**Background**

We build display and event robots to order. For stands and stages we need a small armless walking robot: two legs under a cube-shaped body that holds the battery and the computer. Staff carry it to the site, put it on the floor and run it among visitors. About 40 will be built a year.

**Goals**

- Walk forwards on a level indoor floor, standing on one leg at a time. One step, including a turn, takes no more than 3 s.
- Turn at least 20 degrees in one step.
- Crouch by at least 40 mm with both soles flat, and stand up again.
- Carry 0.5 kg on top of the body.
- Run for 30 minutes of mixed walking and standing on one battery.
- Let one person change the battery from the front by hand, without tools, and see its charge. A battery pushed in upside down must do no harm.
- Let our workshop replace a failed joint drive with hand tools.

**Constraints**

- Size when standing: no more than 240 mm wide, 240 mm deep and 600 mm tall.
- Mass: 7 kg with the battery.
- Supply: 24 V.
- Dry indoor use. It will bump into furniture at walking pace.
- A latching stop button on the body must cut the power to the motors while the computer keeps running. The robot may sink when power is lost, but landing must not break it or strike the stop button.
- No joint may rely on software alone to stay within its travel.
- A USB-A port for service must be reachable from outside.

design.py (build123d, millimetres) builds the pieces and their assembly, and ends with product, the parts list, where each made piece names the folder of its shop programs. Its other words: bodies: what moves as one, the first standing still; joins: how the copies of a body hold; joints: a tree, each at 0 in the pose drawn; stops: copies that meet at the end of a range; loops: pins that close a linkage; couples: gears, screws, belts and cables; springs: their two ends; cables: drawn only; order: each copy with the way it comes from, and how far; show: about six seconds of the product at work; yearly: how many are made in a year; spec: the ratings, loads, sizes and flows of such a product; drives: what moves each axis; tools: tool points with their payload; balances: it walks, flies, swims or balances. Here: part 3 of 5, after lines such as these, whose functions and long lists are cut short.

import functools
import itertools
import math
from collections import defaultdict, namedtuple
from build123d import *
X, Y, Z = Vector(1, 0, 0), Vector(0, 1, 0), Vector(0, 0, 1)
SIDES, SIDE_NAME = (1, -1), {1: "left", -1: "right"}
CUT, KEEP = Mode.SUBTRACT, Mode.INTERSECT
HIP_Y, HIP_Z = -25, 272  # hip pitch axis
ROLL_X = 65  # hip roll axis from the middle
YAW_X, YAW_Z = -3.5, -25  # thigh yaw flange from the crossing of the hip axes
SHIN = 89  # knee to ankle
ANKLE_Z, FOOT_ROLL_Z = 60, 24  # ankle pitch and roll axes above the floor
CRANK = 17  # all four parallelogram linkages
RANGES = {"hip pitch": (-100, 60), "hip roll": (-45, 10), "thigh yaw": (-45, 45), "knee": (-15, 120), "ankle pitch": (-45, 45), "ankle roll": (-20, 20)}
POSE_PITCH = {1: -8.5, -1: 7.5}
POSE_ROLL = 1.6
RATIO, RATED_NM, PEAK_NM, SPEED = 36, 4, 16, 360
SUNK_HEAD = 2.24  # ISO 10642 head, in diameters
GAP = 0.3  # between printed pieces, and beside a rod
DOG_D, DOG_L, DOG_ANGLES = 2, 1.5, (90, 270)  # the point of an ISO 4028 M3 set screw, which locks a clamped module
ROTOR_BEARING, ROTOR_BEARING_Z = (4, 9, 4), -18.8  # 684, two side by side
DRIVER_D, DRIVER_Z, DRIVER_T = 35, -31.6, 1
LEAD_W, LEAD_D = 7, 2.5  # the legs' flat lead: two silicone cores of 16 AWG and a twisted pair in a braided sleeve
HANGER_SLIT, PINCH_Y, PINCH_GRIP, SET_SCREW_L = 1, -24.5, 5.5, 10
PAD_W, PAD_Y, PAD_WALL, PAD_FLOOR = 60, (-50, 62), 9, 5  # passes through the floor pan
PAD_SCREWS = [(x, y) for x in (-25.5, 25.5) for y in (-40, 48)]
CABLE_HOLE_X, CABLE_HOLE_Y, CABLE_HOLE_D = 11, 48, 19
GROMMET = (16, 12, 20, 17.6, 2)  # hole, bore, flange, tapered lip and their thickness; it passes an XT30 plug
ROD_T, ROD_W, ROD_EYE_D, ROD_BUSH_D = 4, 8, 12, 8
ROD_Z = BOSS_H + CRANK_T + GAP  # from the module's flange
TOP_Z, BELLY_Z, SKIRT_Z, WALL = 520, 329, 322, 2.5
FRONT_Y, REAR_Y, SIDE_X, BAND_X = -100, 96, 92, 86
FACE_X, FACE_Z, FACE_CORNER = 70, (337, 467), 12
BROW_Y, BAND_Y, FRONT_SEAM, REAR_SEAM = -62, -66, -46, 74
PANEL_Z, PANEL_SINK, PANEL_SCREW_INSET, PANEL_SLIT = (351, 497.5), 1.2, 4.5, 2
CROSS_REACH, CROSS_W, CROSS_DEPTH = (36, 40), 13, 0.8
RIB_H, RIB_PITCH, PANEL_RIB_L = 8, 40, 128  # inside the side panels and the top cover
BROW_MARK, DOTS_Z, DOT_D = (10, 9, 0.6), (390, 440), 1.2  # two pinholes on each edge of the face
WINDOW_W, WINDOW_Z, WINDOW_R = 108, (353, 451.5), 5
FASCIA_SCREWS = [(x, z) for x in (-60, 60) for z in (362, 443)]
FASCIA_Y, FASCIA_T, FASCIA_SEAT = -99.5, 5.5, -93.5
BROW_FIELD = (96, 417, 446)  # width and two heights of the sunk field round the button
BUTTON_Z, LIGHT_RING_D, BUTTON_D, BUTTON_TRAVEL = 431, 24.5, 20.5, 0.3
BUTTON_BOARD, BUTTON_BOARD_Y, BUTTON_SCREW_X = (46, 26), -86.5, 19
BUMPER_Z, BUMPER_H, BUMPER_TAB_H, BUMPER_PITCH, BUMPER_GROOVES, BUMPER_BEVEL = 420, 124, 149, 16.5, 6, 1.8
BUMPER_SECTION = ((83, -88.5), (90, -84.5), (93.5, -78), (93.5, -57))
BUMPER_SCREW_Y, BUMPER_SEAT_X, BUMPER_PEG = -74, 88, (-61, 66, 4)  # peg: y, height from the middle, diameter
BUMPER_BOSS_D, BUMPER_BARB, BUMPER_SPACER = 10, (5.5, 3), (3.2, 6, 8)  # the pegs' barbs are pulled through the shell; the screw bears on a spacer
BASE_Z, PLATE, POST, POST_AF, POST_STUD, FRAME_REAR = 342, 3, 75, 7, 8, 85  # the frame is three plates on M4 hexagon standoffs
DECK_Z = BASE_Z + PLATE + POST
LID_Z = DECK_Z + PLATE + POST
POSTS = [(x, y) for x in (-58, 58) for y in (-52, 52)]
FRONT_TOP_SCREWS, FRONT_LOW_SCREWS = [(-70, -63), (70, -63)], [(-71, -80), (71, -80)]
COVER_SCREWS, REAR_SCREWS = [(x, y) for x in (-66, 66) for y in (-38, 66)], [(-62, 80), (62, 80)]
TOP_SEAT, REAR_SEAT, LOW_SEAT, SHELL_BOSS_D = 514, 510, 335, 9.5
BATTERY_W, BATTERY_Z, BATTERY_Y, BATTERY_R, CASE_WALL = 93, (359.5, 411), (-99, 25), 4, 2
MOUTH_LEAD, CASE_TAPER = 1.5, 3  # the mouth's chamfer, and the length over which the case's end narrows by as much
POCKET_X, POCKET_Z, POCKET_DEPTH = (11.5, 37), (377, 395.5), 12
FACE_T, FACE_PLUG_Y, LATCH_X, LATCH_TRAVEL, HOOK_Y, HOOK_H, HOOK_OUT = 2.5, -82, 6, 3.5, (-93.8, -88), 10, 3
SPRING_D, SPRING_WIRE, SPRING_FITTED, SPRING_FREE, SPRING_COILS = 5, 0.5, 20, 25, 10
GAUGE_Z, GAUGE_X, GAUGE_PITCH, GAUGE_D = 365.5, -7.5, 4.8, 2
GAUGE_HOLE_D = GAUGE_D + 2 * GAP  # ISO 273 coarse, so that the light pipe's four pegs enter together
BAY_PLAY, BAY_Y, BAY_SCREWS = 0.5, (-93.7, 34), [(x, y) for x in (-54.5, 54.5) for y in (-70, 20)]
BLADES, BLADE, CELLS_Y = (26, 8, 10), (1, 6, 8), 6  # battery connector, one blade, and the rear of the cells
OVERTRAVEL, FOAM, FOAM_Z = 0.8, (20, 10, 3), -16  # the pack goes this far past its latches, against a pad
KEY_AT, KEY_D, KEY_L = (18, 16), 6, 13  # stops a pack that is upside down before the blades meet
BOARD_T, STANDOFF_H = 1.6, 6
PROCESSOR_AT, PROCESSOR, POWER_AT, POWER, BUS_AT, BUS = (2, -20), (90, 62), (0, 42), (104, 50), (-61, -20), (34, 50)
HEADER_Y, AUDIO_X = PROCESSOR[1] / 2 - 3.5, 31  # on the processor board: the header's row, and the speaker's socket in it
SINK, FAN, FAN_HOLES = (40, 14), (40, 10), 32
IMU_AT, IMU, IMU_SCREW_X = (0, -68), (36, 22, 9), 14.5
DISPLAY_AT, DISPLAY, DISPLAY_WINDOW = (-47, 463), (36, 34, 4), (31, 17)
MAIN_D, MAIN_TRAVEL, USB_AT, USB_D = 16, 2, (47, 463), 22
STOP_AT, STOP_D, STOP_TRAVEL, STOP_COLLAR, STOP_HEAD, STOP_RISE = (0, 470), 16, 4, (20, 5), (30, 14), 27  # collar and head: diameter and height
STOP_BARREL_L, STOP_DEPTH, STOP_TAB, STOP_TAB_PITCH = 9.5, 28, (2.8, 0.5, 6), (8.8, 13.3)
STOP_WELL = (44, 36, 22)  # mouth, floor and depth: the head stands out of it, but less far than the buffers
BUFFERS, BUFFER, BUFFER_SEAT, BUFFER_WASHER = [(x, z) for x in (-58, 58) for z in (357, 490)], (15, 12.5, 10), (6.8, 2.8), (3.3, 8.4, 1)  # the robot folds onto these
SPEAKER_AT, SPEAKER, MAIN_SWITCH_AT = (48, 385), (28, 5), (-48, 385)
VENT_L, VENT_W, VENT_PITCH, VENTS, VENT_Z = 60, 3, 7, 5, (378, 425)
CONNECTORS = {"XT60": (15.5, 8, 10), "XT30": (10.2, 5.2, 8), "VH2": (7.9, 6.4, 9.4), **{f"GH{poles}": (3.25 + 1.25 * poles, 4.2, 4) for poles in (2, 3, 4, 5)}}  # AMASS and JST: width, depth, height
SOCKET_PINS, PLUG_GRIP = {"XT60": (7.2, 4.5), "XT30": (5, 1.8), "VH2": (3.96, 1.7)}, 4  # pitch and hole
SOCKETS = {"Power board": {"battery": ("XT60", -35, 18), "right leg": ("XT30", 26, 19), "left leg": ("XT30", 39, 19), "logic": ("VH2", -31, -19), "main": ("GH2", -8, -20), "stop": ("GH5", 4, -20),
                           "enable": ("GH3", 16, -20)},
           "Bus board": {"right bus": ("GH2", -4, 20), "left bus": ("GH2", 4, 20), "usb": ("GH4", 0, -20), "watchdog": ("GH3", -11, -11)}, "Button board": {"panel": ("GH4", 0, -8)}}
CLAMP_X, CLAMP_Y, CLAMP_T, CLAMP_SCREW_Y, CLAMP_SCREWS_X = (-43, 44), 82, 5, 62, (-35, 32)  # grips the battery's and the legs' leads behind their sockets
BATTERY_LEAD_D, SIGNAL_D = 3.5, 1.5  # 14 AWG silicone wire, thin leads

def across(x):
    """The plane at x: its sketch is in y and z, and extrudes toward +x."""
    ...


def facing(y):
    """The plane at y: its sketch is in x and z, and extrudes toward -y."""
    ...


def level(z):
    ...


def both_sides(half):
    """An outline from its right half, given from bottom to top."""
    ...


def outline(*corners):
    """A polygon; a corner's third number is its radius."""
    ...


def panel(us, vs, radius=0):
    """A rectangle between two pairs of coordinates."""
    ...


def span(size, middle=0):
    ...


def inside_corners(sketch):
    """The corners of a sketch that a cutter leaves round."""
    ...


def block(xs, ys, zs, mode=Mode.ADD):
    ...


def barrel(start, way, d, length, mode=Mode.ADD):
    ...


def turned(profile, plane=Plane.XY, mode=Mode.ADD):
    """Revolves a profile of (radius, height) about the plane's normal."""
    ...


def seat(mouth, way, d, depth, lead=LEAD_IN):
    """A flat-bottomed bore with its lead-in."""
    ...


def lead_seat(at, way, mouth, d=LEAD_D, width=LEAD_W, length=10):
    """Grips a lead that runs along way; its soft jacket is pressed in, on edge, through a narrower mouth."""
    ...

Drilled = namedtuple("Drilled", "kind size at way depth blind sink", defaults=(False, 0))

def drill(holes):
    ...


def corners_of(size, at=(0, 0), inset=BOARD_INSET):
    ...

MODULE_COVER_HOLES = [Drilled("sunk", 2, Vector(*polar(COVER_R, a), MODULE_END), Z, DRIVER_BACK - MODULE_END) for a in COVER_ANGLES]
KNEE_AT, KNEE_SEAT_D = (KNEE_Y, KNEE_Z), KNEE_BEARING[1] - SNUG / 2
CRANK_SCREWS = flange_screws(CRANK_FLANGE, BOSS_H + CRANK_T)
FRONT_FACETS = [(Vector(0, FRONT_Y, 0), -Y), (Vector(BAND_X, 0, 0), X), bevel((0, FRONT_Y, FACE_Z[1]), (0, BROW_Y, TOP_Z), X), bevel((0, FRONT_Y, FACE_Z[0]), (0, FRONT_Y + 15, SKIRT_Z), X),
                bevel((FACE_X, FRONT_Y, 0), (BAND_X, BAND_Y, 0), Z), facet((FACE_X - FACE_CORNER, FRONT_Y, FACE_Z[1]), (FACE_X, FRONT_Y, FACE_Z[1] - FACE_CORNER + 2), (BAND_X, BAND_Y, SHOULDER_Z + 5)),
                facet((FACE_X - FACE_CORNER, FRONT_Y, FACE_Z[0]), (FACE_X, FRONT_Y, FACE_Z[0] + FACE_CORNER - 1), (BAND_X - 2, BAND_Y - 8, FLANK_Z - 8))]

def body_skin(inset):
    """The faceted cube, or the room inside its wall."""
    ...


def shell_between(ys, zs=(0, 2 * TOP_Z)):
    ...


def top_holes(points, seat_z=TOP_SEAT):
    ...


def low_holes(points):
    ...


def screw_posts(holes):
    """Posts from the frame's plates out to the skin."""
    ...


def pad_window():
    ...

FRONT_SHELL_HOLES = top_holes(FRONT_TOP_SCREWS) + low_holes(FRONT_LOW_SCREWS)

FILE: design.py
TOP_COVER_HOLES, FLOOR_PAN_HOLES, REAR_SHELL_HOLES = top_holes(COVER_SCREWS), low_holes(COVER_SCREWS), top_holes(REAR_SCREWS, REAR_SEAT) + low_holes(REAR_SCREWS)
FASCIA_INSERTS = [Drilled("insert", 3, Vector(x, FASCIA_SEAT, z), -Y, 5) for x, z in FASCIA_SCREWS]
BUMPER_LAND = BUMPER_SEAT_X - BUMPER_SPACER[2]
BUMPER_INSERTS = [Drilled("insert", 3, Vector(s * BUMPER_LAND, BUMPER_SCREW_Y, BUMPER_Z), -s * X, 9) for s in SIDES]


def make_front_shell():
    brow = Plane((0, FRONT_Y, FACE_Z[1]), X, FRONT_FACETS[2][1])
    with BuildPart() as shell:
        add(shell_between((FRONT_Y, FRONT_SEAM - 0.1)))
        screw_posts(FRONT_SHELL_HOLES)
        for hole in FASCIA_INSERTS:
            barrel(hole.at, hole.way, 8.5, 6)
        for hole in BUMPER_INSERTS:
            barrel(hole.at + hole.way * 7, -hole.way, BUMPER_BOSS_D + 2 * WALL, 15)
        add(body_skin(0), mode=KEEP)
        extrude(facing(FRONT_Y + WALL) * panel(span(WINDOW_W), WINDOW_Z, WINDOW_R), WALL, mode=CUT)
        extrude(brow * panel(span(BROW_MARK[0]), (0.5, BROW_MARK[1]), 0.5), -BROW_MARK[2], mode=CUT)
        pad_window()
        for s, hole in zip(SIDES, BUMPER_INSERTS):
            barrel(hole.at, -hole.way, BUMPER_BOSS_D + 2 * GAP, 10, CUT)
            for z in DOTS_Z:
                barrel((s * FACE_X, FRONT_Y - 1, z), Y, DOT_D, 2.2, CUT)
            for up in SIDES:
                barrel((s * BAND_X, BUMPER_PEG[0], BUMPER_Z + up * BUMPER_PEG[1]), -s * X, BUMPER_PEG[2] + GAP, 2 * WALL, CUT)
        drill(FRONT_SHELL_HOLES + FASCIA_INSERTS + BUMPER_INSERTS)
    return shell.part


PANEL_X = SIDE_X - PANEL_SINK
PANEL_AT, PANEL_SIZE = ((FRONT_SEAM + REAR_SEAM) / 2, (sum(PANEL_Z) - PANEL_SLIT) / 2), (REAR_SEAM - FRONT_SEAM - 0.4, PANEL_Z[1] - PANEL_Z[0] - PANEL_SLIT - 0.4)
PANEL_HOLES = [Drilled("sunk", 2, Vector(0, y, z), -X, WALL) for y, z in corners_of(PANEL_SIZE, inset=PANEL_SCREW_INSET)]


def panel_inserts(up):
    return [Drilled("insert", 2, Vector(s * (PANEL_X - WALL), y, z), -s * X, 5) for s in SIDES for y, z in corners_of(PANEL_SIZE, PANEL_AT, PANEL_SCREW_INSET) if (z - PANEL_AT[1]) * up > 0]


def panel_rail(up):
    """The rebate that a side panel lies in, with the lugs for its screws."""
    edge, ys = PANEL_Z[up > 0], (FRONT_SEAM + 0.1, REAR_SEAM - 0.1)
    for s in SIDES:
        block((s * (PANEL_X - WALL - 2), s * (PANEL_X - WALL)), ys, (edge - up * 3, edge + up * 3))
        block((s * (PANEL_X - WALL - 2), s * (SIDE_X - 1)), ys, (edge, edge + up * 3))
    for hole in panel_inserts(up):
        block((hole.at.X, hole.at.X + hole.way.X * hole.depth), span(8, hole.at.Y), (hole.at.Z - up * 4, edge + up * 3))


def make_top_cover():
    with BuildPart() as cover:
        add(shell_between((FRONT_SEAM + 0.1, REAR_SEAM - 0.1), (PANEL_Z[1], TOP_Z)))
        screw_posts(TOP_COVER_HOLES)
        panel_rail(1)
        for k in (-1, 0, 1):
            block(span(2 * SIDE_X), span(WALL, PANEL_AT[0] + k * RIB_PITCH), (TOP_Z - WALL - RIB_H, TOP_Z))
        add(body_skin(0), mode=KEEP)
        drill(TOP_COVER_HOLES + panel_inserts(1))
    return cover.part


def make_floor_pan():
    with BuildPart() as pan:
        add(shell_between((FRONT_SEAM + 0.1, REAR_SEAM - 0.1), (SKIRT_Z, PANEL_Z[0])))
        screw_posts(FLOOR_PAN_HOLES)
        panel_rail(-1)
        add(body_skin(0), mode=KEEP)
        pad_window()
        drill(FLOOR_PAN_HOLES + panel_inserts(-1))
    return pan.part


def make_side_panel():
    with BuildPart() as part:
        with BuildSketch(across(0)):
            RectangleRounded(*PANEL_SIZE, 0.5)
        extrude(amount=-WALL)
        with BuildSketch(across(0)) as cross:
            for s in SIDES:
                SlotCenterToCenter(2 * math.hypot(*CROSS_REACH), CROSS_W, rotation=s * math.degrees(math.atan2(CROSS_REACH[1], CROSS_REACH[0])))
            fillet(inside_corners(cross), 6)
        extrude(amount=-CROSS_DEPTH, mode=CUT)
        for k in (-1, 0, 1):
            rib = outline((-WALL, -PANEL_RIB_L / 2), (-WALL - RIB_H, -RIB_PITCH), (-WALL - RIB_H, RIB_PITCH), (-WALL, PANEL_RIB_L / 2))
            extrude(facing(k * RIB_PITCH) * rib, WALL / 2, both=True)
        block((-WALL - RIB_H, -WALL), span(2 * RIB_PITCH), span(WALL))
        drill(PANEL_HOLES)
    return part.part


BUFFER_INSERTS = [Drilled("insert", 3, Vector(x, REAR_Y, z), -Y, 7) for x, z in BUFFERS]


def make_rear_shell():
    """Display, stop button, main switch, USB port, speaker and vents; behind each buffer a rib leads the blow into a plate of the frame"""
    inner, (mouth, floor, depth), well = REAR_Y - WALL, STOP_WELL, Plane((STOP_AT[0], REAR_Y, STOP_AT[1]), X, -Y)
    with BuildPart() as shell:
        add(shell_between((REAR_SEAM + 0.1, REAR_Y)))
        screw_posts(REAR_SHELL_HOLES)
        for x, z in BUFFERS:
            block(span(SHELL_BOSS_D, x), (FRAME_REAR + 0.1, REAR_Y), (z - SHELL_BOSS_D / 2, LID_Z + PLATE + 2) if z > DECK_Z else (BASE_Z - 2, z + SHELL_BOSS_D / 2))
        add(body_skin(0), mode=KEEP)
        turned([(0, 0), (mouth / 2 + WALL, 0), (floor / 2 + WALL, depth + WALL), (0, depth + WALL)], well)
        turned([(0, 0), (mouth / 2, 0), (floor / 2, depth), (STOP_D / 2 + 0.15, depth), (STOP_D / 2 + 0.15, depth + WALL), (0, depth + WALL)], well, CUT)
        with BuildSketch(facing(inner)):
            with Locations(DISPLAY_AT):
                Rectangle(DISPLAY[0] + 4, DISPLAY[1] + 4)
                Rectangle(DISPLAY[0] + 0.4, DISPLAY[1] + 0.4, mode=CUT)
            with Locations(SPEAKER_AT):
                Circle(SPEAKER[0] / 2 + 2)
                Circle(SPEAKER[0] / 2 + 0.2, mode=CUT)
        extrude(amount=2)
        with BuildSketch(facing(REAR_Y)):
            with Locations(DISPLAY_AT):
                RectangleRounded(*DISPLAY_WINDOW, 1)
            with Locations(MAIN_SWITCH_AT):
                Circle(MAIN_D / 2 + 0.15)
            with Locations(USB_AT):
                Circle(USB_D / 2 + 0.15)
            with Locations(SPEAKER_AT):
                with GridLocations(5, 5, 4, 4):
                    Circle(1.2)
            with Locations(*[(0, z) for z in VENT_Z]):
                with GridLocations(0, VENT_PITCH, 1, VENTS):
                    SlotOverall(VENT_L, VENT_W)
        extrude(amount=WALL, mode=CUT)
        drill(REAR_SHELL_HOLES + BUFFER_INSERTS)
    return shell.part


BUMPER_HOLE = Drilled("plain", BUMPER_SPACER[1], Vector(BUMPER_SEAT_X, BUMPER_SCREW_Y, 0), -X, BUMPER_SPACER[2])

BUMPER_CORE = ((BUMPER_SECTION[0][0] - 1.5, BUMPER_SECTION[0][1] + 3), (BAND_X + 3, BUMPER_SECTION[0][1] + 7), (BAND_X + 4.5, BUMPER_SECTION[0][1] + 12))  # the floor of its grooves


def make_bumper():
    """One shape for both front corners."""
    nose, half, peg_y, peg_z, peg_d = BUMPER_SECTION[0], BUMPER_H / 2, *BUMPER_PEG
    foot = (FACE_X + (BAND_X - FACE_X) * 0.53, FRONT_Y + (BAND_Y - FRONT_Y) * 0.53)
    heel, back = (BAND_X, BAND_Y), (BAND_X, BUMPER_SECTION[-1][1])
    with BuildPart() as bumper:
        section = outline(foot, *BUMPER_SECTION, back, heel)
        seams = [-half, *[(k - (BUMPER_GROOVES - 1) / 2) * BUMPER_PITCH for k in range(BUMPER_GROOVES)], half]
        for low, top in zip(seams, seams[1:]):
            with BuildPart() as pad:
                extrude(level(low + 0.4) * section, top - low - 0.8)
                chamfer([e for e in pad.edges().filter_by(Plane.XY) if e.center().X > BAND_X or e.center().Y < nose[1] + 3], BUMPER_BEVEL)
        extrude(outline(foot, *BUMPER_CORE, (BAND_X + 4.5, back[1] - 2.5), (BAND_X, back[1] - 2.5), heel), half - 1, both=True)
        with BuildSketch(across(0)):
            add(outline((nose[1] - 1, 7 - half), (nose[1] + 8, -half), (0, -half), (0, half), (nose[1] + 8, half), (nose[1] - 1, half - 7)))
        extrude(amount=2 * SIDE_X, mode=KEEP)
        with BuildSketch(across(BAND_X)):
            add(panel((BAND_Y - 5, back[1] - 1), span(BUMPER_TAB_H), 3))
        extrude(amount=4.5)
        barrel((BUMPER_LAND, BUMPER_SCREW_Y, 0), X, BUMPER_BOSS_D, BUMPER_SPACER[2])
        for up in SIDES:
            turned([(0, 0), (peg_d / 2, 0), (peg_d / 2, WALL), (BUMPER_BARB[0] / 2, WALL), (peg_d / 2 - 0.5, WALL + BUMPER_BARB[1]), (0, WALL + BUMPER_BARB[1])], Plane((BAND_X, peg_y, up * peg_z), Y, -X))
        extrude(across(BUMPER_SEAT_X) * panel(span(11, BUMPER_SCREW_Y), span(11), 2.5), 10, mode=CUT)
        drill([BUMPER_HOLE])
    return bumper.part


FASCIA_BACK = FASCIA_Y + FASCIA_T
FASCIA_HOLES = [Drilled("clear", 3, h.at + Y * 2.5, -Y, 2.5) for h in FASCIA_INSERTS]
BUTTON_INSERTS = [Drilled("insert", 2, Vector(s * BUTTON_SCREW_X, BUTTON_BOARD_Y, BUTTON_Z), -Y, 6) for s in SIDES]
FIELD_Y = FASCIA_Y + 1.5


def battery_section(grow):
    return panel(span(BATTERY_W + 2 * grow), (BATTERY_Z[0] - grow, BATTERY_Z[1] + grow), BATTERY_R + grow)


def make_front_panel():
    with BuildPart() as part:
        extrude(facing(FASCIA_BACK) * panel(span(WINDOW_W - 2 * GAP), (WINDOW_Z[0] + GAP, WINDOW_Z[1] - GAP), WINDOW_R - GAP), FASCIA_T)
        chamfer(part.edges().group_by(Axis.Y)[0], 1)
        for hole in FASCIA_HOLES:
            side = math.copysign(1, hole.at.X)
            block((side * (WINDOW_W / 2 - 3.5), side * (WINDOW_W / 2 - GAP)), (FASCIA_BACK, FASCIA_SEAT), span(9, hole.at.Z))
            block((side * (WINDOW_W / 2 - 3.5), hole.at.X + side * 4.5), (FASCIA_SEAT, hole.at.Y), span(9, hole.at.Z))
        for hole in BUTTON_INSERTS:
            barrel(hole.at, -Y, 7, BUTTON_BOARD_Y - FASCIA_BACK)
        extrude(facing(FASCIA_Y) * panel(span(BROW_FIELD[0]), BROW_FIELD[1:], 2), FASCIA_Y - FIELD_Y, mode=CUT)
        extrude(facing(FASCIA_BACK) * battery_section(BAY_PLAY), FASCIA_T, mode=CUT)
        extrude(facing(FASCIA_Y) * battery_section(BAY_PLAY + MOUTH_LEAD), -MOUTH_LEAD, taper=45, mode=CUT)
        barrel((0, FASCIA_BACK, BUTTON_Z), -Y, LIGHT_RING_D + GAP, FASCIA_T, CUT)
        drill(FASCIA_HOLES + BUTTON_INSERTS)
    return part.part


BUTTON_PLANE = Plane((0, BUTTON_BOARD_Y, BUTTON_Z), X, -Y)  # on the button board's top side
BUTTON_FACE, BUTTON_FLANGE, SWITCH = BUTTON_BOARD_Y - FIELD_Y + 0.5, BUTTON_BOARD_Y - FASCIA_BACK, (6, 3.5, 3.5, 7)  # switch: body, its height, plunger, its top


def make_light_ring():
    """A light guide: it stands on the board round the lamps, and its flange lies behind the panel."""
    r, bore = LIGHT_RING_D / 2, BUTTON_D / 2 + GAP
    with BuildPart() as ring:
        turned([(bore, BUTTON_FACE), (r, BUTTON_FACE), (r, BUTTON_FLANGE), (r + 1.5, BUTTON_FLANGE), (r + 1.5, 0), (r, 0), (r, 3), (bore, 5)])
    return ring.part


def make_button_cap():
    r, top = BUTTON_D / 2, SWITCH[3]
    with BuildPart() as cap:
        turned([(0, BUTTON_FACE), (r - 0.5, BUTTON_FACE), (r, BUTTON_FACE - 0.5), (r, top), (r - 1.5, top), (r - 1.5, BUTTON_FACE - 2), (3.5, BUTTON_FACE - 2), (3.5, top - 2), (SWITCH[2] / 2 + 0.05, top - 2), (SWITCH[2] / 2 + 0.05, top), (0, top)])
    return cap.part


# ---------------------------------------------------------------- Battery and its bay

BATTERY_MID, POCKET_MID = sum(BATTERY_Z) / 2, sum(POCKET_Z) / 2
FACE_BACK, CASE_INNER = BATTERY_Y[0] + FACE_T, BATTERY_W / 2 - CASE_WALL
LATCH_Y, LATCH_Z = (FACE_BACK + GAP, BATTERY_Y[0] + POCKET_DEPTH + 1.5), (POCKET_Z[0] - 1.5, POCKET_Z[1] + 1.5)
SPRING_Y = sum(LATCH_Y) / 2
GAUGE_LAMPS = [(GAUGE_X + (k - 1.5) * GAUGE_PITCH, GAUGE_Z) for k in range(4)]
GAUGE_BAR = (4 * GAUGE_PITCH, 4)


def make_battery_face():
    """Its plug enters the case, and guides the two latches."""
    with BuildPart() as face:
        extrude(facing(FACE_BACK) * battery_section(0), FACE_T)
        chamfer(face.edges().group_by(Axis.Y)[0], 1)
        extrude(facing(FACE_PLUG_Y) * battery_section(-CASE_WALL - GAP), FACE_PLUG_Y - FACE_BACK)
        for zs in ((BATTERY_Z[0] + CASE_WALL + 1.9, LATCH_Z[0] - 2.2), (LATCH_Z[1] + 2.2, BATTERY_Z[1] - CASE_WALL - 1.9)):
            extrude(facing(FACE_PLUG_Y) * panel(span(2 * CASE_INNER - 4), zs, 1), FACE_PLUG_Y - FACE_BACK, mode=CUT)
        for s in SIDES:
            block((s * (LATCH_X - LATCH_TRAVEL), s * BATTERY_W), (FACE_BACK, LATCH_Y[1] + GAP), (LATCH_Z[0] - 0.4, LATCH_Z[1] + 0.4), CUT)
            extrude(facing(FACE_BACK) * panel(sorted(s * x for x in POCKET_X), POCKET_Z, 2), FACE_T, mode=CUT)
        barrel((-LATCH_X, SPRING_Y, POCKET_MID), X, SPRING_D + 1, 2 * LATCH_X, CUT)
        for x, z in GAUGE_LAMPS:
            barrel((x, FACE_BACK, z), -Y, GAUGE_HOLE_D, FACE_T, CUT)
    return face.part


def make_battery_latch():
    """One shape for both sides. The hook catches behind the front panel; its back is a ramp, so that the pack snaps home."""
    tip = BATTERY_W / 2 + HOOK_OUT
    with BuildPart() as latch:
        block((LATCH_X, CASE_INNER), LATCH_Y, span(LATCH_Z[1] - LATCH_Z[0]))
        extrude(outline((CASE_INNER, HOOK_Y[0]), (tip, HOOK_Y[0]), (tip, HOOK_Y[0] + 1), (tip - HOOK_OUT, HOOK_Y[1]), (CASE_INNER, HOOK_Y[1])), HOOK_H / 2, both=True)
        extrude(facing(BATTERY_Y[0] + POCKET_DEPTH) * panel((POCKET_X[0] + LATCH_TRAVEL, POCKET_X[1]), span(POCKET_Z[1] - POCKET_Z[0]), 2), POCKET_DEPTH, mode=CUT)
        barrel((LATCH_X, SPRING_Y, 0), X, SPRING_D + 0.6, SPRING_FITTED / 2 - LATCH_X, CUT)
    return latch.part


def make_gauge_light_pipe():
    with BuildPart() as pipe:
        block(span(GAUGE_BAR[0], GAUGE_X), (FACE_BACK, FACE_PLUG_Y - 1), (GAUGE_Z - 1.5, GAUGE_Z + GAUGE_BAR[1] - 1.5))
        for x, z in GAUGE_LAMPS:
            barrel((x, FACE_BACK, z), -Y, GAUGE_D, FACE_T)
    return pipe.part


def make_battery_case():
    rear = BATTERY_Y[1]
    with BuildPart() as case:
        extrude(facing(rear) * battery_section(0), rear - FACE_BACK)
        chamfer(case.edges().group_by(Axis.Y)[-1], MOUTH_LEAD, CASE_TAPER, reference=case.faces().sort_by(Axis.Y)[-1])
        extrude(facing(rear - CASE_WALL) * battery_section(-CASE_WALL), rear - FACE_BACK, mode=CUT)
        block(span(2 * BATTERY_W), (FACE_BACK, HOOK_Y[1] + GAP), span(HOOK_H + 2 * GAP, POCKET_MID), CUT)
        block(span(BLADES[0] + 2 * GAP), (0, rear), span(BLADES[2] + 2 * GAP, BATTERY_MID), CUT)
        seat((KEY_AT[0], rear, BATTERY_MID + KEY_AT[1]), -Y, KEY_D + 2, CASE_WALL)
    return case.part


def make_cell_pack():
    """Six 21700 cells in series (21.6 V nominal, 25.2 V full), shrink-wrapped with their protection and gauge board."""
    with BuildPart() as pack:
        extrude(facing(CELLS_Y) * battery_section(-CASE_WALL - 0.2), CELLS_Y - FACE_PLUG_Y)
    return pack.part


def make_blade_plug():
    with BuildPart() as plug:
        block(span(BLADES[0]), (BATTERY_Y[1] - 12, BATTERY_Y[1]), span(BLADES[2], BATTERY_MID))
        block(span(BLADES[0] + 6), (BATTERY_Y[1] - CASE_WALL - 2, BATTERY_Y[1] - CASE_WALL), span(BLADES[2] + 6, BATTERY_MID))
        for s in SIDES:
            block(span(BLADE[0] + 2 * BAY_PLAY, s * BLADES[0] / 4), (BATTERY_Y[1] - BLADE[2], BATTERY_Y[1]), span(BLADE[1] + 2 * BAY_PLAY, BATTERY_MID), CUT)
    return plug.part


BAY_END = BATTERY_Y[1] + OVERTRAVEL
FOAM_SEAT = BATTERY_Y[1] + FOAM[2] * 2 / 3
BAY_HOLES = [Drilled("clear", 3, Vector(x, y, BASE_Z + PLATE + 4), -Z, 4) for x, y in BAY_SCREWS]
BLADE_SCREWS = [Drilled("clear", 3, Vector(s * (BLADES[0] / 2 + 5), BAY_Y[1] + 2, BATTERY_MID), -Y, 2) for s in SIDES]
BAY_INSERTS = [Drilled("insert", 3, h.at - Y * 2, -Y, 6) for h in BLADE_SCREWS]


def make_battery_bay():
    (front, rear), floor = BAY_Y, BASE_Z + PLATE
    with BuildPart() as bay:
        extrude(facing(rear) * battery_section(BAY_PLAY + WALL), rear - front)
        for hole in BAY_HOLES:
            side = math.copysign(1, hole.at.X)
            block((side * (BATTERY_W / 2 - 6), side * (BATTERY_W / 2 + 1)), span(12, hole.at.Y), (floor, BATTERY_Z[0]))
            block((side * (BATTERY_W / 2 - 6), hole.at.X + side * 4), span(12, hole.at.Y), (floor, hole.at.Z))
        extrude(facing(BAY_END) * battery_section(BAY_PLAY), BAY_END - front, mode=CUT)
        block(span(FOAM[0] + 2), (BAY_END, FOAM_SEAT), span(FOAM[1] + 2, BATTERY_MID + FOAM_Z), CUT)
        turned([(0, 0), (KEY_D / 2, 0), (KEY_D / 2, KEY_L - 1), (KEY_D / 2 - 1, KEY_L), (0, KEY_L)], Plane((KEY_AT[0], BAY_END, BATTERY_MID + KEY_AT[1]), X, -Y))
        block(span(2 * BATTERY_W), (front, HOOK_Y[1] + 1), span(HOOK_H + 2, POCKET_MID), CUT)
        block(span(BLADES[0] + 2 * GAP), (0, rear), span(BLADES[2] + 2 * GAP, BATTERY_MID), CUT)
        for s in SIDES:
            extrude(facing(rear) * panel(sorted((s * 25, s * 43)), (BATTERY_Z[0] + 5, BATTERY_Z[1] - 5), 3), rear - BATTERY_Y[1], mode=CUT)
        drill(BAY_HOLES + BAY_INSERTS)
    return bay.part


def make_foam_pad():
    """The pack squeezes it by a third."""
    with BuildPart() as pad:
        block(span(FOAM[0]), (FOAM_SEAT - FOAM[2], FOAM_SEAT), span(FOAM[1], BATTERY_MID + FOAM_Z))
    return pad.part


def make_blade_socket():
    with BuildPart() as socket:
        block(span(BLADES[0]), (BAY_END, BAY_Y[1] + BLADES[1]), span(BLADES[2], BATTERY_MID))
        for s in SIDES:
            block(span(BLADE[0], s * BLADES[0] / 4), (BAY_END - BLADE[2], BAY_END), span(BLADE[1], BATTERY_MID))
        block(span(BLADES[0] + 18), (BAY_Y[1], BAY_Y[1] + 2), span(BLADES[2], BATTERY_MID))
        drill(BLADE_SCREWS)
    return socket.part


# ---------------------------------------------------------------- Frame and electronics

def plate_holes(z, kind, size, points):
    return [Drilled(kind, size, Vector(x, y, z + PLATE), -Z, PLATE) for x, y in points]


IMU_SCREWS = [(IMU_AT[0] + s * IMU_SCREW_X, IMU_AT[1]) for s in SIDES]
BOARD_SCREWS = {"Processor board": corners_of(PROCESSOR, PROCESSOR_AT), "Power board": corners_of(POWER, POWER_AT), "Bus board": corners_of(BUS, BUS_AT)}
CLAMP_SCREWS = [(x, CLAMP_SCREW_Y) for x in CLAMP_SCREWS_X]
LEAD_X = {lead: POWER_AT[0] + x for lead, (_, x, _) in SOCKETS["Power board"].items()}
BASE_HOLES = plate_holes(BASE_Z, "clear", 4, PAD_SCREWS + POSTS) + plate_holes(BASE_Z, "tap", 3, FRONT_LOW_SCREWS + COVER_SCREWS + REAR_SCREWS + BAY_SCREWS + IMU_SCREWS)
DECK_HOLES = plate_holes(DECK_Z, "clear", 4, POSTS) + plate_holes(DECK_Z, "tap", 2.5, sum(BOARD_SCREWS.values(), [])) + plate_holes(DECK_Z, "tap", 3, CLAMP_SCREWS)
LID_HOLES = plate_holes(LID_Z, "clear", 4, POSTS) + plate_holes(LID_Z, "tap", 3, FRONT_TOP_SCREWS + COVER_SCREWS + REAR_SCREWS)


def make_base_plate():
    with BuildPart() as plate:
        with BuildSketch(level(BASE_Z)):
            add(outline(*both_sides([(68, -88, 3), (76, -80, 3), (76, 72, 3), (65, FRAME_REAR, 3)])))
            with Locations(*[(s * CABLE_HOLE_X, CABLE_HOLE_Y) for s in SIDES]):
                Circle(GROMMET[0] / 2, mode=CUT)
            add(panel(span(PAD_W - 2 * PAD_WALL), (PAD_Y[0] + PAD_WALL, CABLE_HOLE_Y - CABLE_HOLE_D), 6), mode=CUT)
        extrude(amount=PLATE)
        drill(BASE_HOLES)
    return plate.part


def make_deck_plate():
    with BuildPart() as plate:
        with BuildSketch(level(DECK_Z)):
            add(panel(span(130), (-59, 68), 5))
            add(panel(span(BUS[0], BUS_AT[0]), span(BUS[1], BUS_AT[1]), 3))
            add(panel(span(60, PROCESSOR_AT[0]), span(36, PROCESSOR_AT[1]), 5), mode=CUT)
        extrude(amount=PLATE)
        drill(DECK_HOLES)
    return plate.part


def make_top_plate():
    with BuildPart() as plate:
        with BuildSketch(level(LID_Z)):
            add(outline(*both_sides([(75, -68, 3), (75, 72, 3), (65, FRAME_REAR, 3)])))
            add(panel(span(100), (-50, 66), 10), mode=CUT)
        extrude(amount=PLATE)
        drill(LID_HOLES)
    return plate.part


CLAMP_HOLES = [Drilled("clear", 3, Vector(x, y, DECK_Z - CLAMP_T), Z, CLAMP_T) for x, y in CLAMP_SCREWS]


def make_cable_clamp():
    with BuildPart() as clamp:
        extrude(level(DECK_Z) * panel(CLAMP_X, (CLAMP_SCREW_Y - 4, CLAMP_Y + LEAD_W / 2 + 1.5), 2), -CLAMP_T)
        for s in SIDES:
            lead_seat((LEAD_X["battery"] + s * SOCKET_PINS["XT60"][0] / 2, CLAMP_Y, DECK_Z), Z, Y, BATTERY_LEAD_D, BATTERY_LEAD_D)
            lead_seat((LEAD_X[SIDE_NAME[s] + " leg"], CLAMP_Y, DECK_Z), Z, Y)
        drill(CLAMP_HOLES)
    return clamp.part


def make_grommet():
    (hole, bore, flange, barb), lip = (d / 2 for d in GROMMET[:4]), GROMMET[4]
    with BuildPart() as grommet:
        turned([(bore, -lip, 0.6), (hole - 0.4, -lip), (barb, -lip / 4), (barb, 0), (hole, 0), (hole, PLATE), (flange, PLATE), (flange, PLATE + lip, 0.6), (bore, PLATE + lip, 0.6)])
    return grommet.part


def make_standoff(d, length, stud, across_flats):
    with BuildPart() as standoff:
        with BuildSketch():
            RegularPolygon(across_flats / 2, 6, major_radius=False)
        extrude(amount=length)
        barrel((0, 0, 0), -Z, d, stud)
        barrel((0, 0, length), -Z, d, min(length - 1.5, 3 * d), CUT)
    return standoff.part


def make_board(size, holes, d):
    with BuildPart() as board:
        with BuildSketch():
            RectangleRounded(*size, 2)
            with Locations(*holes):
                Circle(d / 2, mode=CUT)
        extrude(amount=BOARD_T)
    return board.part


def make_power_board():
    with BuildPart() as board:
        add(make_board(POWER, corners_of(POWER), 2.7))
        for kind, x, y in SOCKETS["Power board"].values():
            for s in SIDES * (kind in SOCKET_PINS):
                barrel((x + s * SOCKET_PINS[kind][0] / 2, y, 0), Z, SOCKET_PINS[kind][1], BOARD_T, CUT)
    return board.part


def make_bus_board():
    return make_board(BUS, corners_of(BUS), 2.7)


def make_button_board():
    return make_board(BUTTON_BOARD, [(s * BUTTON_SCREW_X, 0) for s in SIDES], 2.2)


CHIP_TOP = BOARD_T + 2


def make_processor_board():
    with BuildPart() as board:
        add(make_board(PROCESSOR, corners_of(PROCESSOR), 2.7))
        block(span(23), span(23), (BOARD_T, CHIP_TOP))
        for y in (-10, 10):
            block((PROCESSOR[0] / 2 - 17, PROCESSOR[0] / 2), span(14, y), (BOARD_T, BOARD_T + 15))  # USB-A sockets
        block(span(51), span(5, HEADER_Y), (BOARD_T, BOARD_T + 8.5))  # 40-pin header
        w, d, h = CONNECTORS["GH2"]
        block(span(w, AUDIO_X), span(d, HEADER_Y), (BOARD_T, BOARD_T + h))  # JST GH socket of the speaker amplifier
    return board.part


FAN_SCREWS = [(s * FAN_HOLES / 2, s * FAN_HOLES / 2) for s in SIDES]
SINK_HOLES = [Drilled("tap", 3, Vector(x, y, SINK[1]), -Z, 8, True) for x, y in FAN_SCREWS]


def make_heat_sink():
    with BuildPart() as sink:
        block(span(SINK[0]), span(SINK[0]), (0, SINK[1]))
        with BuildSketch(level(3)):
            with GridLocations(0, 3.6, 1, 7):
                Rectangle(SINK[0], 2.4)
        extrude(amount=SINK[1], mode=CUT)
        drill(SINK_HOLES)
    return sink.part


def make_fan_frame():
    with BuildPart() as frame:
        with BuildSketch():
            RectangleRounded(FAN[0], FAN[0], 3)
            Circle(18.7, mode=CUT)
            with GridLocations(FAN_HOLES, FAN_HOLES, 2, 2):
                Circle(1.75, mode=CUT)
        extrude(amount=FAN[1])
        with BuildSketch():
            Circle(10.5)
            with PolarLocations(14.5, 3):
                Rectangle(10, 2.5)
        extrude(amount=2)
        barrel((0, 0, 0), Z, 6, 6)
    return frame.part


def make_fan_rotor():
    with BuildPart() as rotor:
        turned([(3.05, 2.3), (10.5, 2.3), (10.5, FAN[1] - 0.5), (0, FAN[1] - 0.5), (0, 6.1), (3.05, 6.1)])
        with PolarLocations(13.5, 7):
            with Locations((0, 0, 6)):
                Box(8, 8, 0.8, rotation=(40, 0, 0))
    return rotor.part


IMU_HOLES = [Drilled("clear", 3, Vector(s * IMU_SCREW_X, 0, 3), -Z, 3) for s in SIDES]


def make_inertial_unit():
    with BuildPart() as unit:
        extrude(panel(span(IMU[0]), span(IMU[1]), 3), 3)
        block(span(IMU[1]), span(IMU[1]), (0, IMU[2]))
        drill(IMU_HOLES)
    return unit.part


def make_display():
    with BuildPart() as display:
        block(span(DISPLAY[0]), span(DISPLAY[1]), (-DISPLAY[2], 0))
    return display.part


def make_speaker():
    r, depth = SPEAKER[0] / 2, SPEAKER[1]
    with BuildPart() as speaker:
        turned([(0, -1), (r - 2, -1), (r - 2, 0), (r, 0), (r, -2), (r / 2, -3), (r / 2, -depth), (0, -depth)])
    return speaker.part


def make_panel_fitting(d, length, mouth):
    """A push button or socket with a bezel and a threaded barrel; the panel's face is z = 0."""
    with BuildPart() as fitting:
        turned([(0, 1.5), (d / 2 + 0.5, 1.5), (d / 2 + 1.5, 0.5), (d / 2 + 1.5, 0), (d / 2, 0), (d / 2, -length), (0, -length)])
        with BuildSketch(level(1.5)):
            Circle(mouth / 2) if mouth else Rectangle(12.5, 5.1)  # USB-A
        extrude(amount=-9, mode=CUT)
    return fitting.part


def make_stop_switch():
    """An emergency stop's collar and threaded barrel; the panel's face is z = 0."""
    (d, height), bore = STOP_COLLAR, STOP_D / 2 - 1.4
    with BuildPart() as switch:
        turned([(0, -height), (bore, -height), (bore, height), (d / 2, height, 1.2), (d / 2, 0), (STOP_D / 2, 0), (STOP_D / 2, -STOP_BARREL_L), (0, -STOP_BARREL_L)])
    return switch.part


def make_stop_head():
    (d, height), stem, low = STOP_HEAD, STOP_D / 2 - 1.5, STOP_TRAVEL - STOP_COLLAR[1]
    with BuildPart() as head:
        turned([(0, low), (stem, low), (stem, STOP_RISE - height), (d / 2, STOP_RISE - height, 1.5), (d / 2, STOP_RISE, height / 2), (0, STOP_RISE)])
    return head.part


def make_stop_contacts():
    with BuildPart() as contacts:
        extrude(level(-STOP_DEPTH) * panel(span(STOP_COLLAR[0]), span(STOP_COLLAR[0]), 2), STOP_DEPTH - STOP_BARREL_L)
        with BuildSketch(level(-STOP_DEPTH)):
            with GridLocations(*STOP_TAB_PITCH, 2, 2):
                Rectangle(*STOP_TAB[:2])
        extrude(amount=-STOP_TAB[2])
    return contacts.part


def make_buffer():
    """A rubber foot, with the room for its moulded-in washer."""
    (root, tip, height), (sink, seat_z), (hole, washer, thick) = BUFFER, BUFFER_SEAT, BUFFER_WASHER
    with BuildPart() as buffer:
        turned([(hole / 2, 0), (root / 2, 0), (tip / 2, height, 1.1), (sink / 2, height), (sink / 2, seat_z), (washer / 2, seat_z), (washer / 2, seat_z - thick), (hole / 2, seat_z - thick)])
    return buffer.part


def connector_nose(kind, mode=Mode.ADD):
    """What enters the socket; one corner is cut off as its key."""
    (w, d, h), wall = CONNECTORS[kind], 0.7
    x, y = w / 2 - wall, d / 2 - wall
    extrude(level(1) * outline((-x, -y), (x, -y), (x, 0), (x - y, y), (-x, y)), h - 1, mode=mode)


def make_socket(kind):
    w, d, h = CONNECTORS[kind]
    with BuildPart() as socket:
        block(span(w), span(d), (0, h))
        connector_nose(kind, CUT)
    return socket.part


def make_lead_plug(kind):
    w, d, h = CONNECTORS[kind]
    with BuildPart() as plug:
        block(span(w), span(d), (h, h + PLUG_GRIP))
        connector_nose(kind)
    return plug.part


def make_nut(d, across_flats, z0, z1):
    with BuildPart() as nut:
        with BuildSketch(level(z0)):
            RegularPolygon(across_flats / 2, 6, major_radius=False)
            Circle(d / 2, mode=CUT)
        extrude(amount=z1 - z0)
    return nut.part


def make_plug(d, z0, z1):
    """A plunger, magnet or dowel pin."""
    with BuildPart() as plug:
        turned([(0, z0), (d / 2 - 0.2, z0), (d / 2, z0 + 0.2), (d / 2, z1 - 0.2), (d / 2 - 0.2, z1), (0, z1)])
    return plug.part


def make_tact_switch():
    with BuildPart() as switch:
        block(span(SWITCH[0]), span(SWITCH[0]), (0, SWITCH[1]))
        barrel((0, 0, 1.5), Z, SWITCH[2] + 0.1, SWITCH[1], CUT)
    return switch.part


def make_set_screw():
    """ISO 4028 M3, with a dog point."""
    with BuildPart() as screw:
        turned([(0, -SET_SCREW_L), (DOG_D / 2, -SET_SCREW_L), (DOG_D / 2, DOG_L - SET_SCREW_L), (1.2, DOG_L - SET_SCREW_L), (1.5, DOG_L + 0.3 - SET_SCREW_L), (1.5, 0), (0, 0)])
        with BuildSketch():
            RegularPolygon(0.75, 6, major_radius=False)
        extrude(amount=-2, mode=CUT)
    return screw.part


def make_screw(standard, d, length):
    """ISO 4762 cap, ISO 7380 button or ISO 10642 countersunk head, with its hexagon socket."""
    r, head = d / 2, SUNK_HEAD * d / 2
    cap = {2: 1.9, 2.5: 2.25, 3: 2.75, 4: 3.5}[d]
    crown = {"ISO4762": [(r, 0), (cap, 0), (cap, 0.9 * d), (cap - 0.1 * d, d)], "ISO7380": [(r, 0), (0.95 * d, 0), (0.9 * d, 0.2 * d), (0.4 * d, 0.55 * d)], "ISO10642": [(r, r - head), (head, 0)]}[standard]
    top = crown[-1][1]
    with BuildPart() as screw:
        turned([(0, -length), (0.8 * r, -length), (r, 0.2 * r - length), *crown, (0, top)])
        with BuildSketch(level(top)):
            RegularPolygon((0.4 if standard == "ISO4762" else 0.32) * d, 6, major_radius=False)
        extrude(amount=-0.4 * d, mode=CUT)
    return screw.part



PLACES, BODIES = defaultdict(list), defaultdict(list, body=[])
JOINS, JOINTS, LOOPS, COUPLES, DRIVES, CABLES, PLUGS, TAILS = [], [], [], [], [], [], {}, {}
WORLD = Location()
Leg = namedtuple("Leg", "bracket hip thigh shin block foot angles")


def leg_frames(side, knee):
    """The links of one leg with its sole level."""
    bracket = Pos(side * ROLL_X, HIP_Y, HIP_Z) * Rot(POSE_PITCH[side], 0, 0)
    hip = bracket * Rot(0, side * POSE_ROLL, 0)
    thigh = hip * Pos(side * YAW_X, 0, 0)
    shin = thigh * Pos(0, *KNEE_AT) * Rot(knee, 0, 0)
    up = way_in(shin.inverse(), Z)
    pitch, roll = math.degrees(math.atan2(-up.Y, up.Z)), math.degrees(math.asin(up.X))
    ankle = shin * Pos(0, 0, -SHIN) * Rot(pitch, 0, 0)
    foot = ankle * Pos(0, 0, FOOT_ROLL_Z - ANKLE_Z) * Rot(0, roll, 0) * Pos(0, 0, -FOOT_ROLL_Z)
    return Leg(bracket, hip, thigh, shin, ankle, foot, dict(zip(RANGES, (POSE_PITCH[side], POSE_ROLL, 0, knee, pitch, side * roll))))


def standing(side):
    near = -POSE_PITCH[side]
    far = near + side * 40
    for _ in range(30):
        middle = (near + far) / 2
        near, far = (middle, far) if leg_frames(side, middle).foot.position.Z < 0 else (near, middle)
    return leg_frames(side, near)


def point_in(frame, point):
    return (frame * Pos(Vector(point))).position


def way_in(frame, way):
    return point_in(frame, way) - frame.position


def numbers(vector):
    return [round(v, 5) for v in vector]


def copy(piece, body, place=WORLD):
    PLACES[piece].append(place)
    BODIES[body].append(name := f"{piece}-{len(PLACES[piece])}")
    return name


def put(what, way=None, travel=40, frame=WORLD):
    step = {"put": what if isinstance(what, list) else [what]}
    return step if way is None else {**step, "from": numbers(way_in(frame, way)), "travel": travel}


def group(name, steps, way, travel, frame=WORLD):
    return [{"group": name, "steps": steps}, put("@" + name, way, travel, frame)]


def join(a, b, how):
    JOINS.append([a, b, how])


def hinge(name, fixed, moving, frame, axis, **more):
    JOINTS.append({"name": name, "type": "hinge", "on": fixed, "moves": moving, "at": numbers(frame.position), "axis": numbers(way_in(frame, axis)), **more})


def slide(name, fixed, moving, at, axis, travel, **more):
    JOINTS.append({"name": name, "type": "slide", "on": fixed, "moves": moving, "at": numbers(at), "axis": numbers(axis), "range": [0, travel], **more})


def into(frame, hole, depth=0):
    """The place of a screw or insert in a hole."""
    return frame * Plane(origin=hole.at + hole.way * depth, z_dir=-hole.way).location


def screws(piece, body, frame, holes):
    """Places the screws, and gives one step for each direction."""
    ways = defaultdict(list)
    for hole in holes:
        ways[tuple(numbers(-hole.way))].append(copy(piece, body, into(frame, hole)))
    return [put(names, Vector(way), 30, frame) for way, names in ways.items()]


def inserts(owner, body, frame, holes):
    steps = []
    for hole in holes:
        join(name := copy(f"Insert M{hole.size}", body, into(frame, hole)), owner, "glue")
        steps.append(put(name, -hole.way, 8, frame))
    return steps


def pressed(piece, owner, body, place, way=Z, travel=15, how="press"):
    join(name := copy(piece, body, place), owner, how)
    return name, put(name, way, travel, place)


def module(axis, body, case, driven, flange, turns=None):
    """One joint module: its case on body, its output on driven. Gives the steps that build it, and the step that puts in its plug."""
    rotor = axis + " rotor"
    name = {"Module housing": copy("Silver module housing" if body == "body" else "Module housing", body, case)}
    name |= {p: copy(p, body, case) for p in ("Output bearing rollers", "Ring gear", "Stator carrier", "Motor stator", "Module cover", "Module socket", "Module plug")}
    name |= {p: copy(p, driven, flange) for p in ("Planet carrier", "Output magnet")}
    name |= {p: copy(p, rotor, case) for p in ("Rotor shaft", "Motor rotor", "Sun gear", "Rotor magnet")}
    name["Driver board"] = copy("Driver board", body, case * Pos(0, 0, DRIVER_Z) * Rot(180, 0, 0))
    bearings = []
    for k in (1, 2):
        place = case * Pos(0, 0, ROTOR_BEARING_Z - k * ROTOR_BEARING[2])
        bearings.append([copy("Rotor bearing outer ring", body, place), copy("Rotor bearing inner ring", rotor, place)])
        join(bearings[-1][0], name["Stator carrier"], "glue")
        join(bearings[-1][1], name["Rotor shaft"], "press")
    for a, b, how in (("Ring gear", "Module housing", "glue"), ("Stator carrier", "Module housing", "glue"), ("Motor stator", "Stator carrier", "glue"), ("Output magnet", "Planet carrier", "glue"),
                      ("Motor rotor", "Rotor shaft", "glue"), ("Sun gear", "Rotor shaft", "press"), ("Rotor magnet", "Rotor shaft", "glue"), ("Module socket", "Driver board", "solder"),
                      ("Module plug", "Module socket", "press")):  # the plug is held by its sprung contacts
        join(name[a], name[b], how)
    hinge(rotor, body, rotor, case, Z)
    turn = JOINTS_AXIS[turns or axis].dot(way_in(case, Z)) * (1 if JOINTS_MOVES[turns or axis] == driven else -1)
    COUPLES.append({"follows": rotor, "drive": turns or axis, "ratio": RATIO * round(turn), "between": [name["Sun gear"], name["Planet carrier"]], "unit": True})
    DRIVES.append({"joint": axis, "by": [name["Motor stator"], name["Motor rotor"]], "rated": RATED_NM, "peak": PEAK_NM, "speed": SPEED, "brake": False})
    PLUGS[axis] = (body, case)

    def back(*pieces):
        return put([name[p] for p in pieces], -Z, 45, case)

    motor = [put(name["Stator carrier"]), *[put(pair, -Z, 25, case) for pair in bearings], put(name["Motor stator"], Z, 20, case),
             *group(rotor, [put(name["Rotor shaft"]), put(name["Sun gear"], Z, 10, case), back("Motor rotor")], Z, 20, case), back("Rotor magnet")]
    steps = [put(name["Module housing"]), back("Ring gear", "Output bearing rollers", "Planet carrier"), *group(axis + " motor", motor, -Z, 30, case),
             back("Output magnet"), *group(axis + " driver", [put(name["Driver board"]), back("Module socket")], -Z, 15, case), back("Module cover"), *screws("Countersunk screw M2x8", body, case, MODULE_COVER_HOLES)]
    return steps, put(name["Module plug"], X, 10, case)


JOINTS_AXIS, JOINTS_MOVES = {}, {}


def axis_joint(name, fixed, moving, frame, axis, **more):
    hinge(name, fixed, moving, frame, axis, **more)
    JOINTS_AXIS[name], JOINTS_MOVES[name] = way_in(frame, axis), moving


def linkage(name, piece, carrier, frame, flange, far_link, far_pin, rod_axis):
    """The crank on a module's flange and the rod from it to the next link's pin."""
    crank, rod = name + " crank", name + " rod"
    axis_joint(crank, carrier, crank, flange, way_in(flange.inverse(), way_in(frame, X)))
    near_pin = point_in(flange, (CRANK, 0, ROD_Z + (ROD_T if rod_axis < 0 else 0)))
    hinge(rod, crank, rod, Pos(near_pin), way_in(frame, X))
    LOOPS.append({"between": [rod, far_link], "at": numbers(far_pin), "axis": numbers(way_in(frame, X))})
    place = Plane(near_pin, far_pin - near_pin, way_in(frame, X)).location
    bar = copy(piece, rod, place)
    bushes = [pressed("Rod bush", bar, rod, place * Pos(x, 0, 0))[1] for x in (0, (far_pin - near_pin).length)]
    return [put(copy("Crank", crank, flange), Z, 15, flange), *screws("Countersunk screw M3x8", crank, flange, CRANK_SCREWS)], group(rod, [put(bar), *bushes], Z, 15, flange)
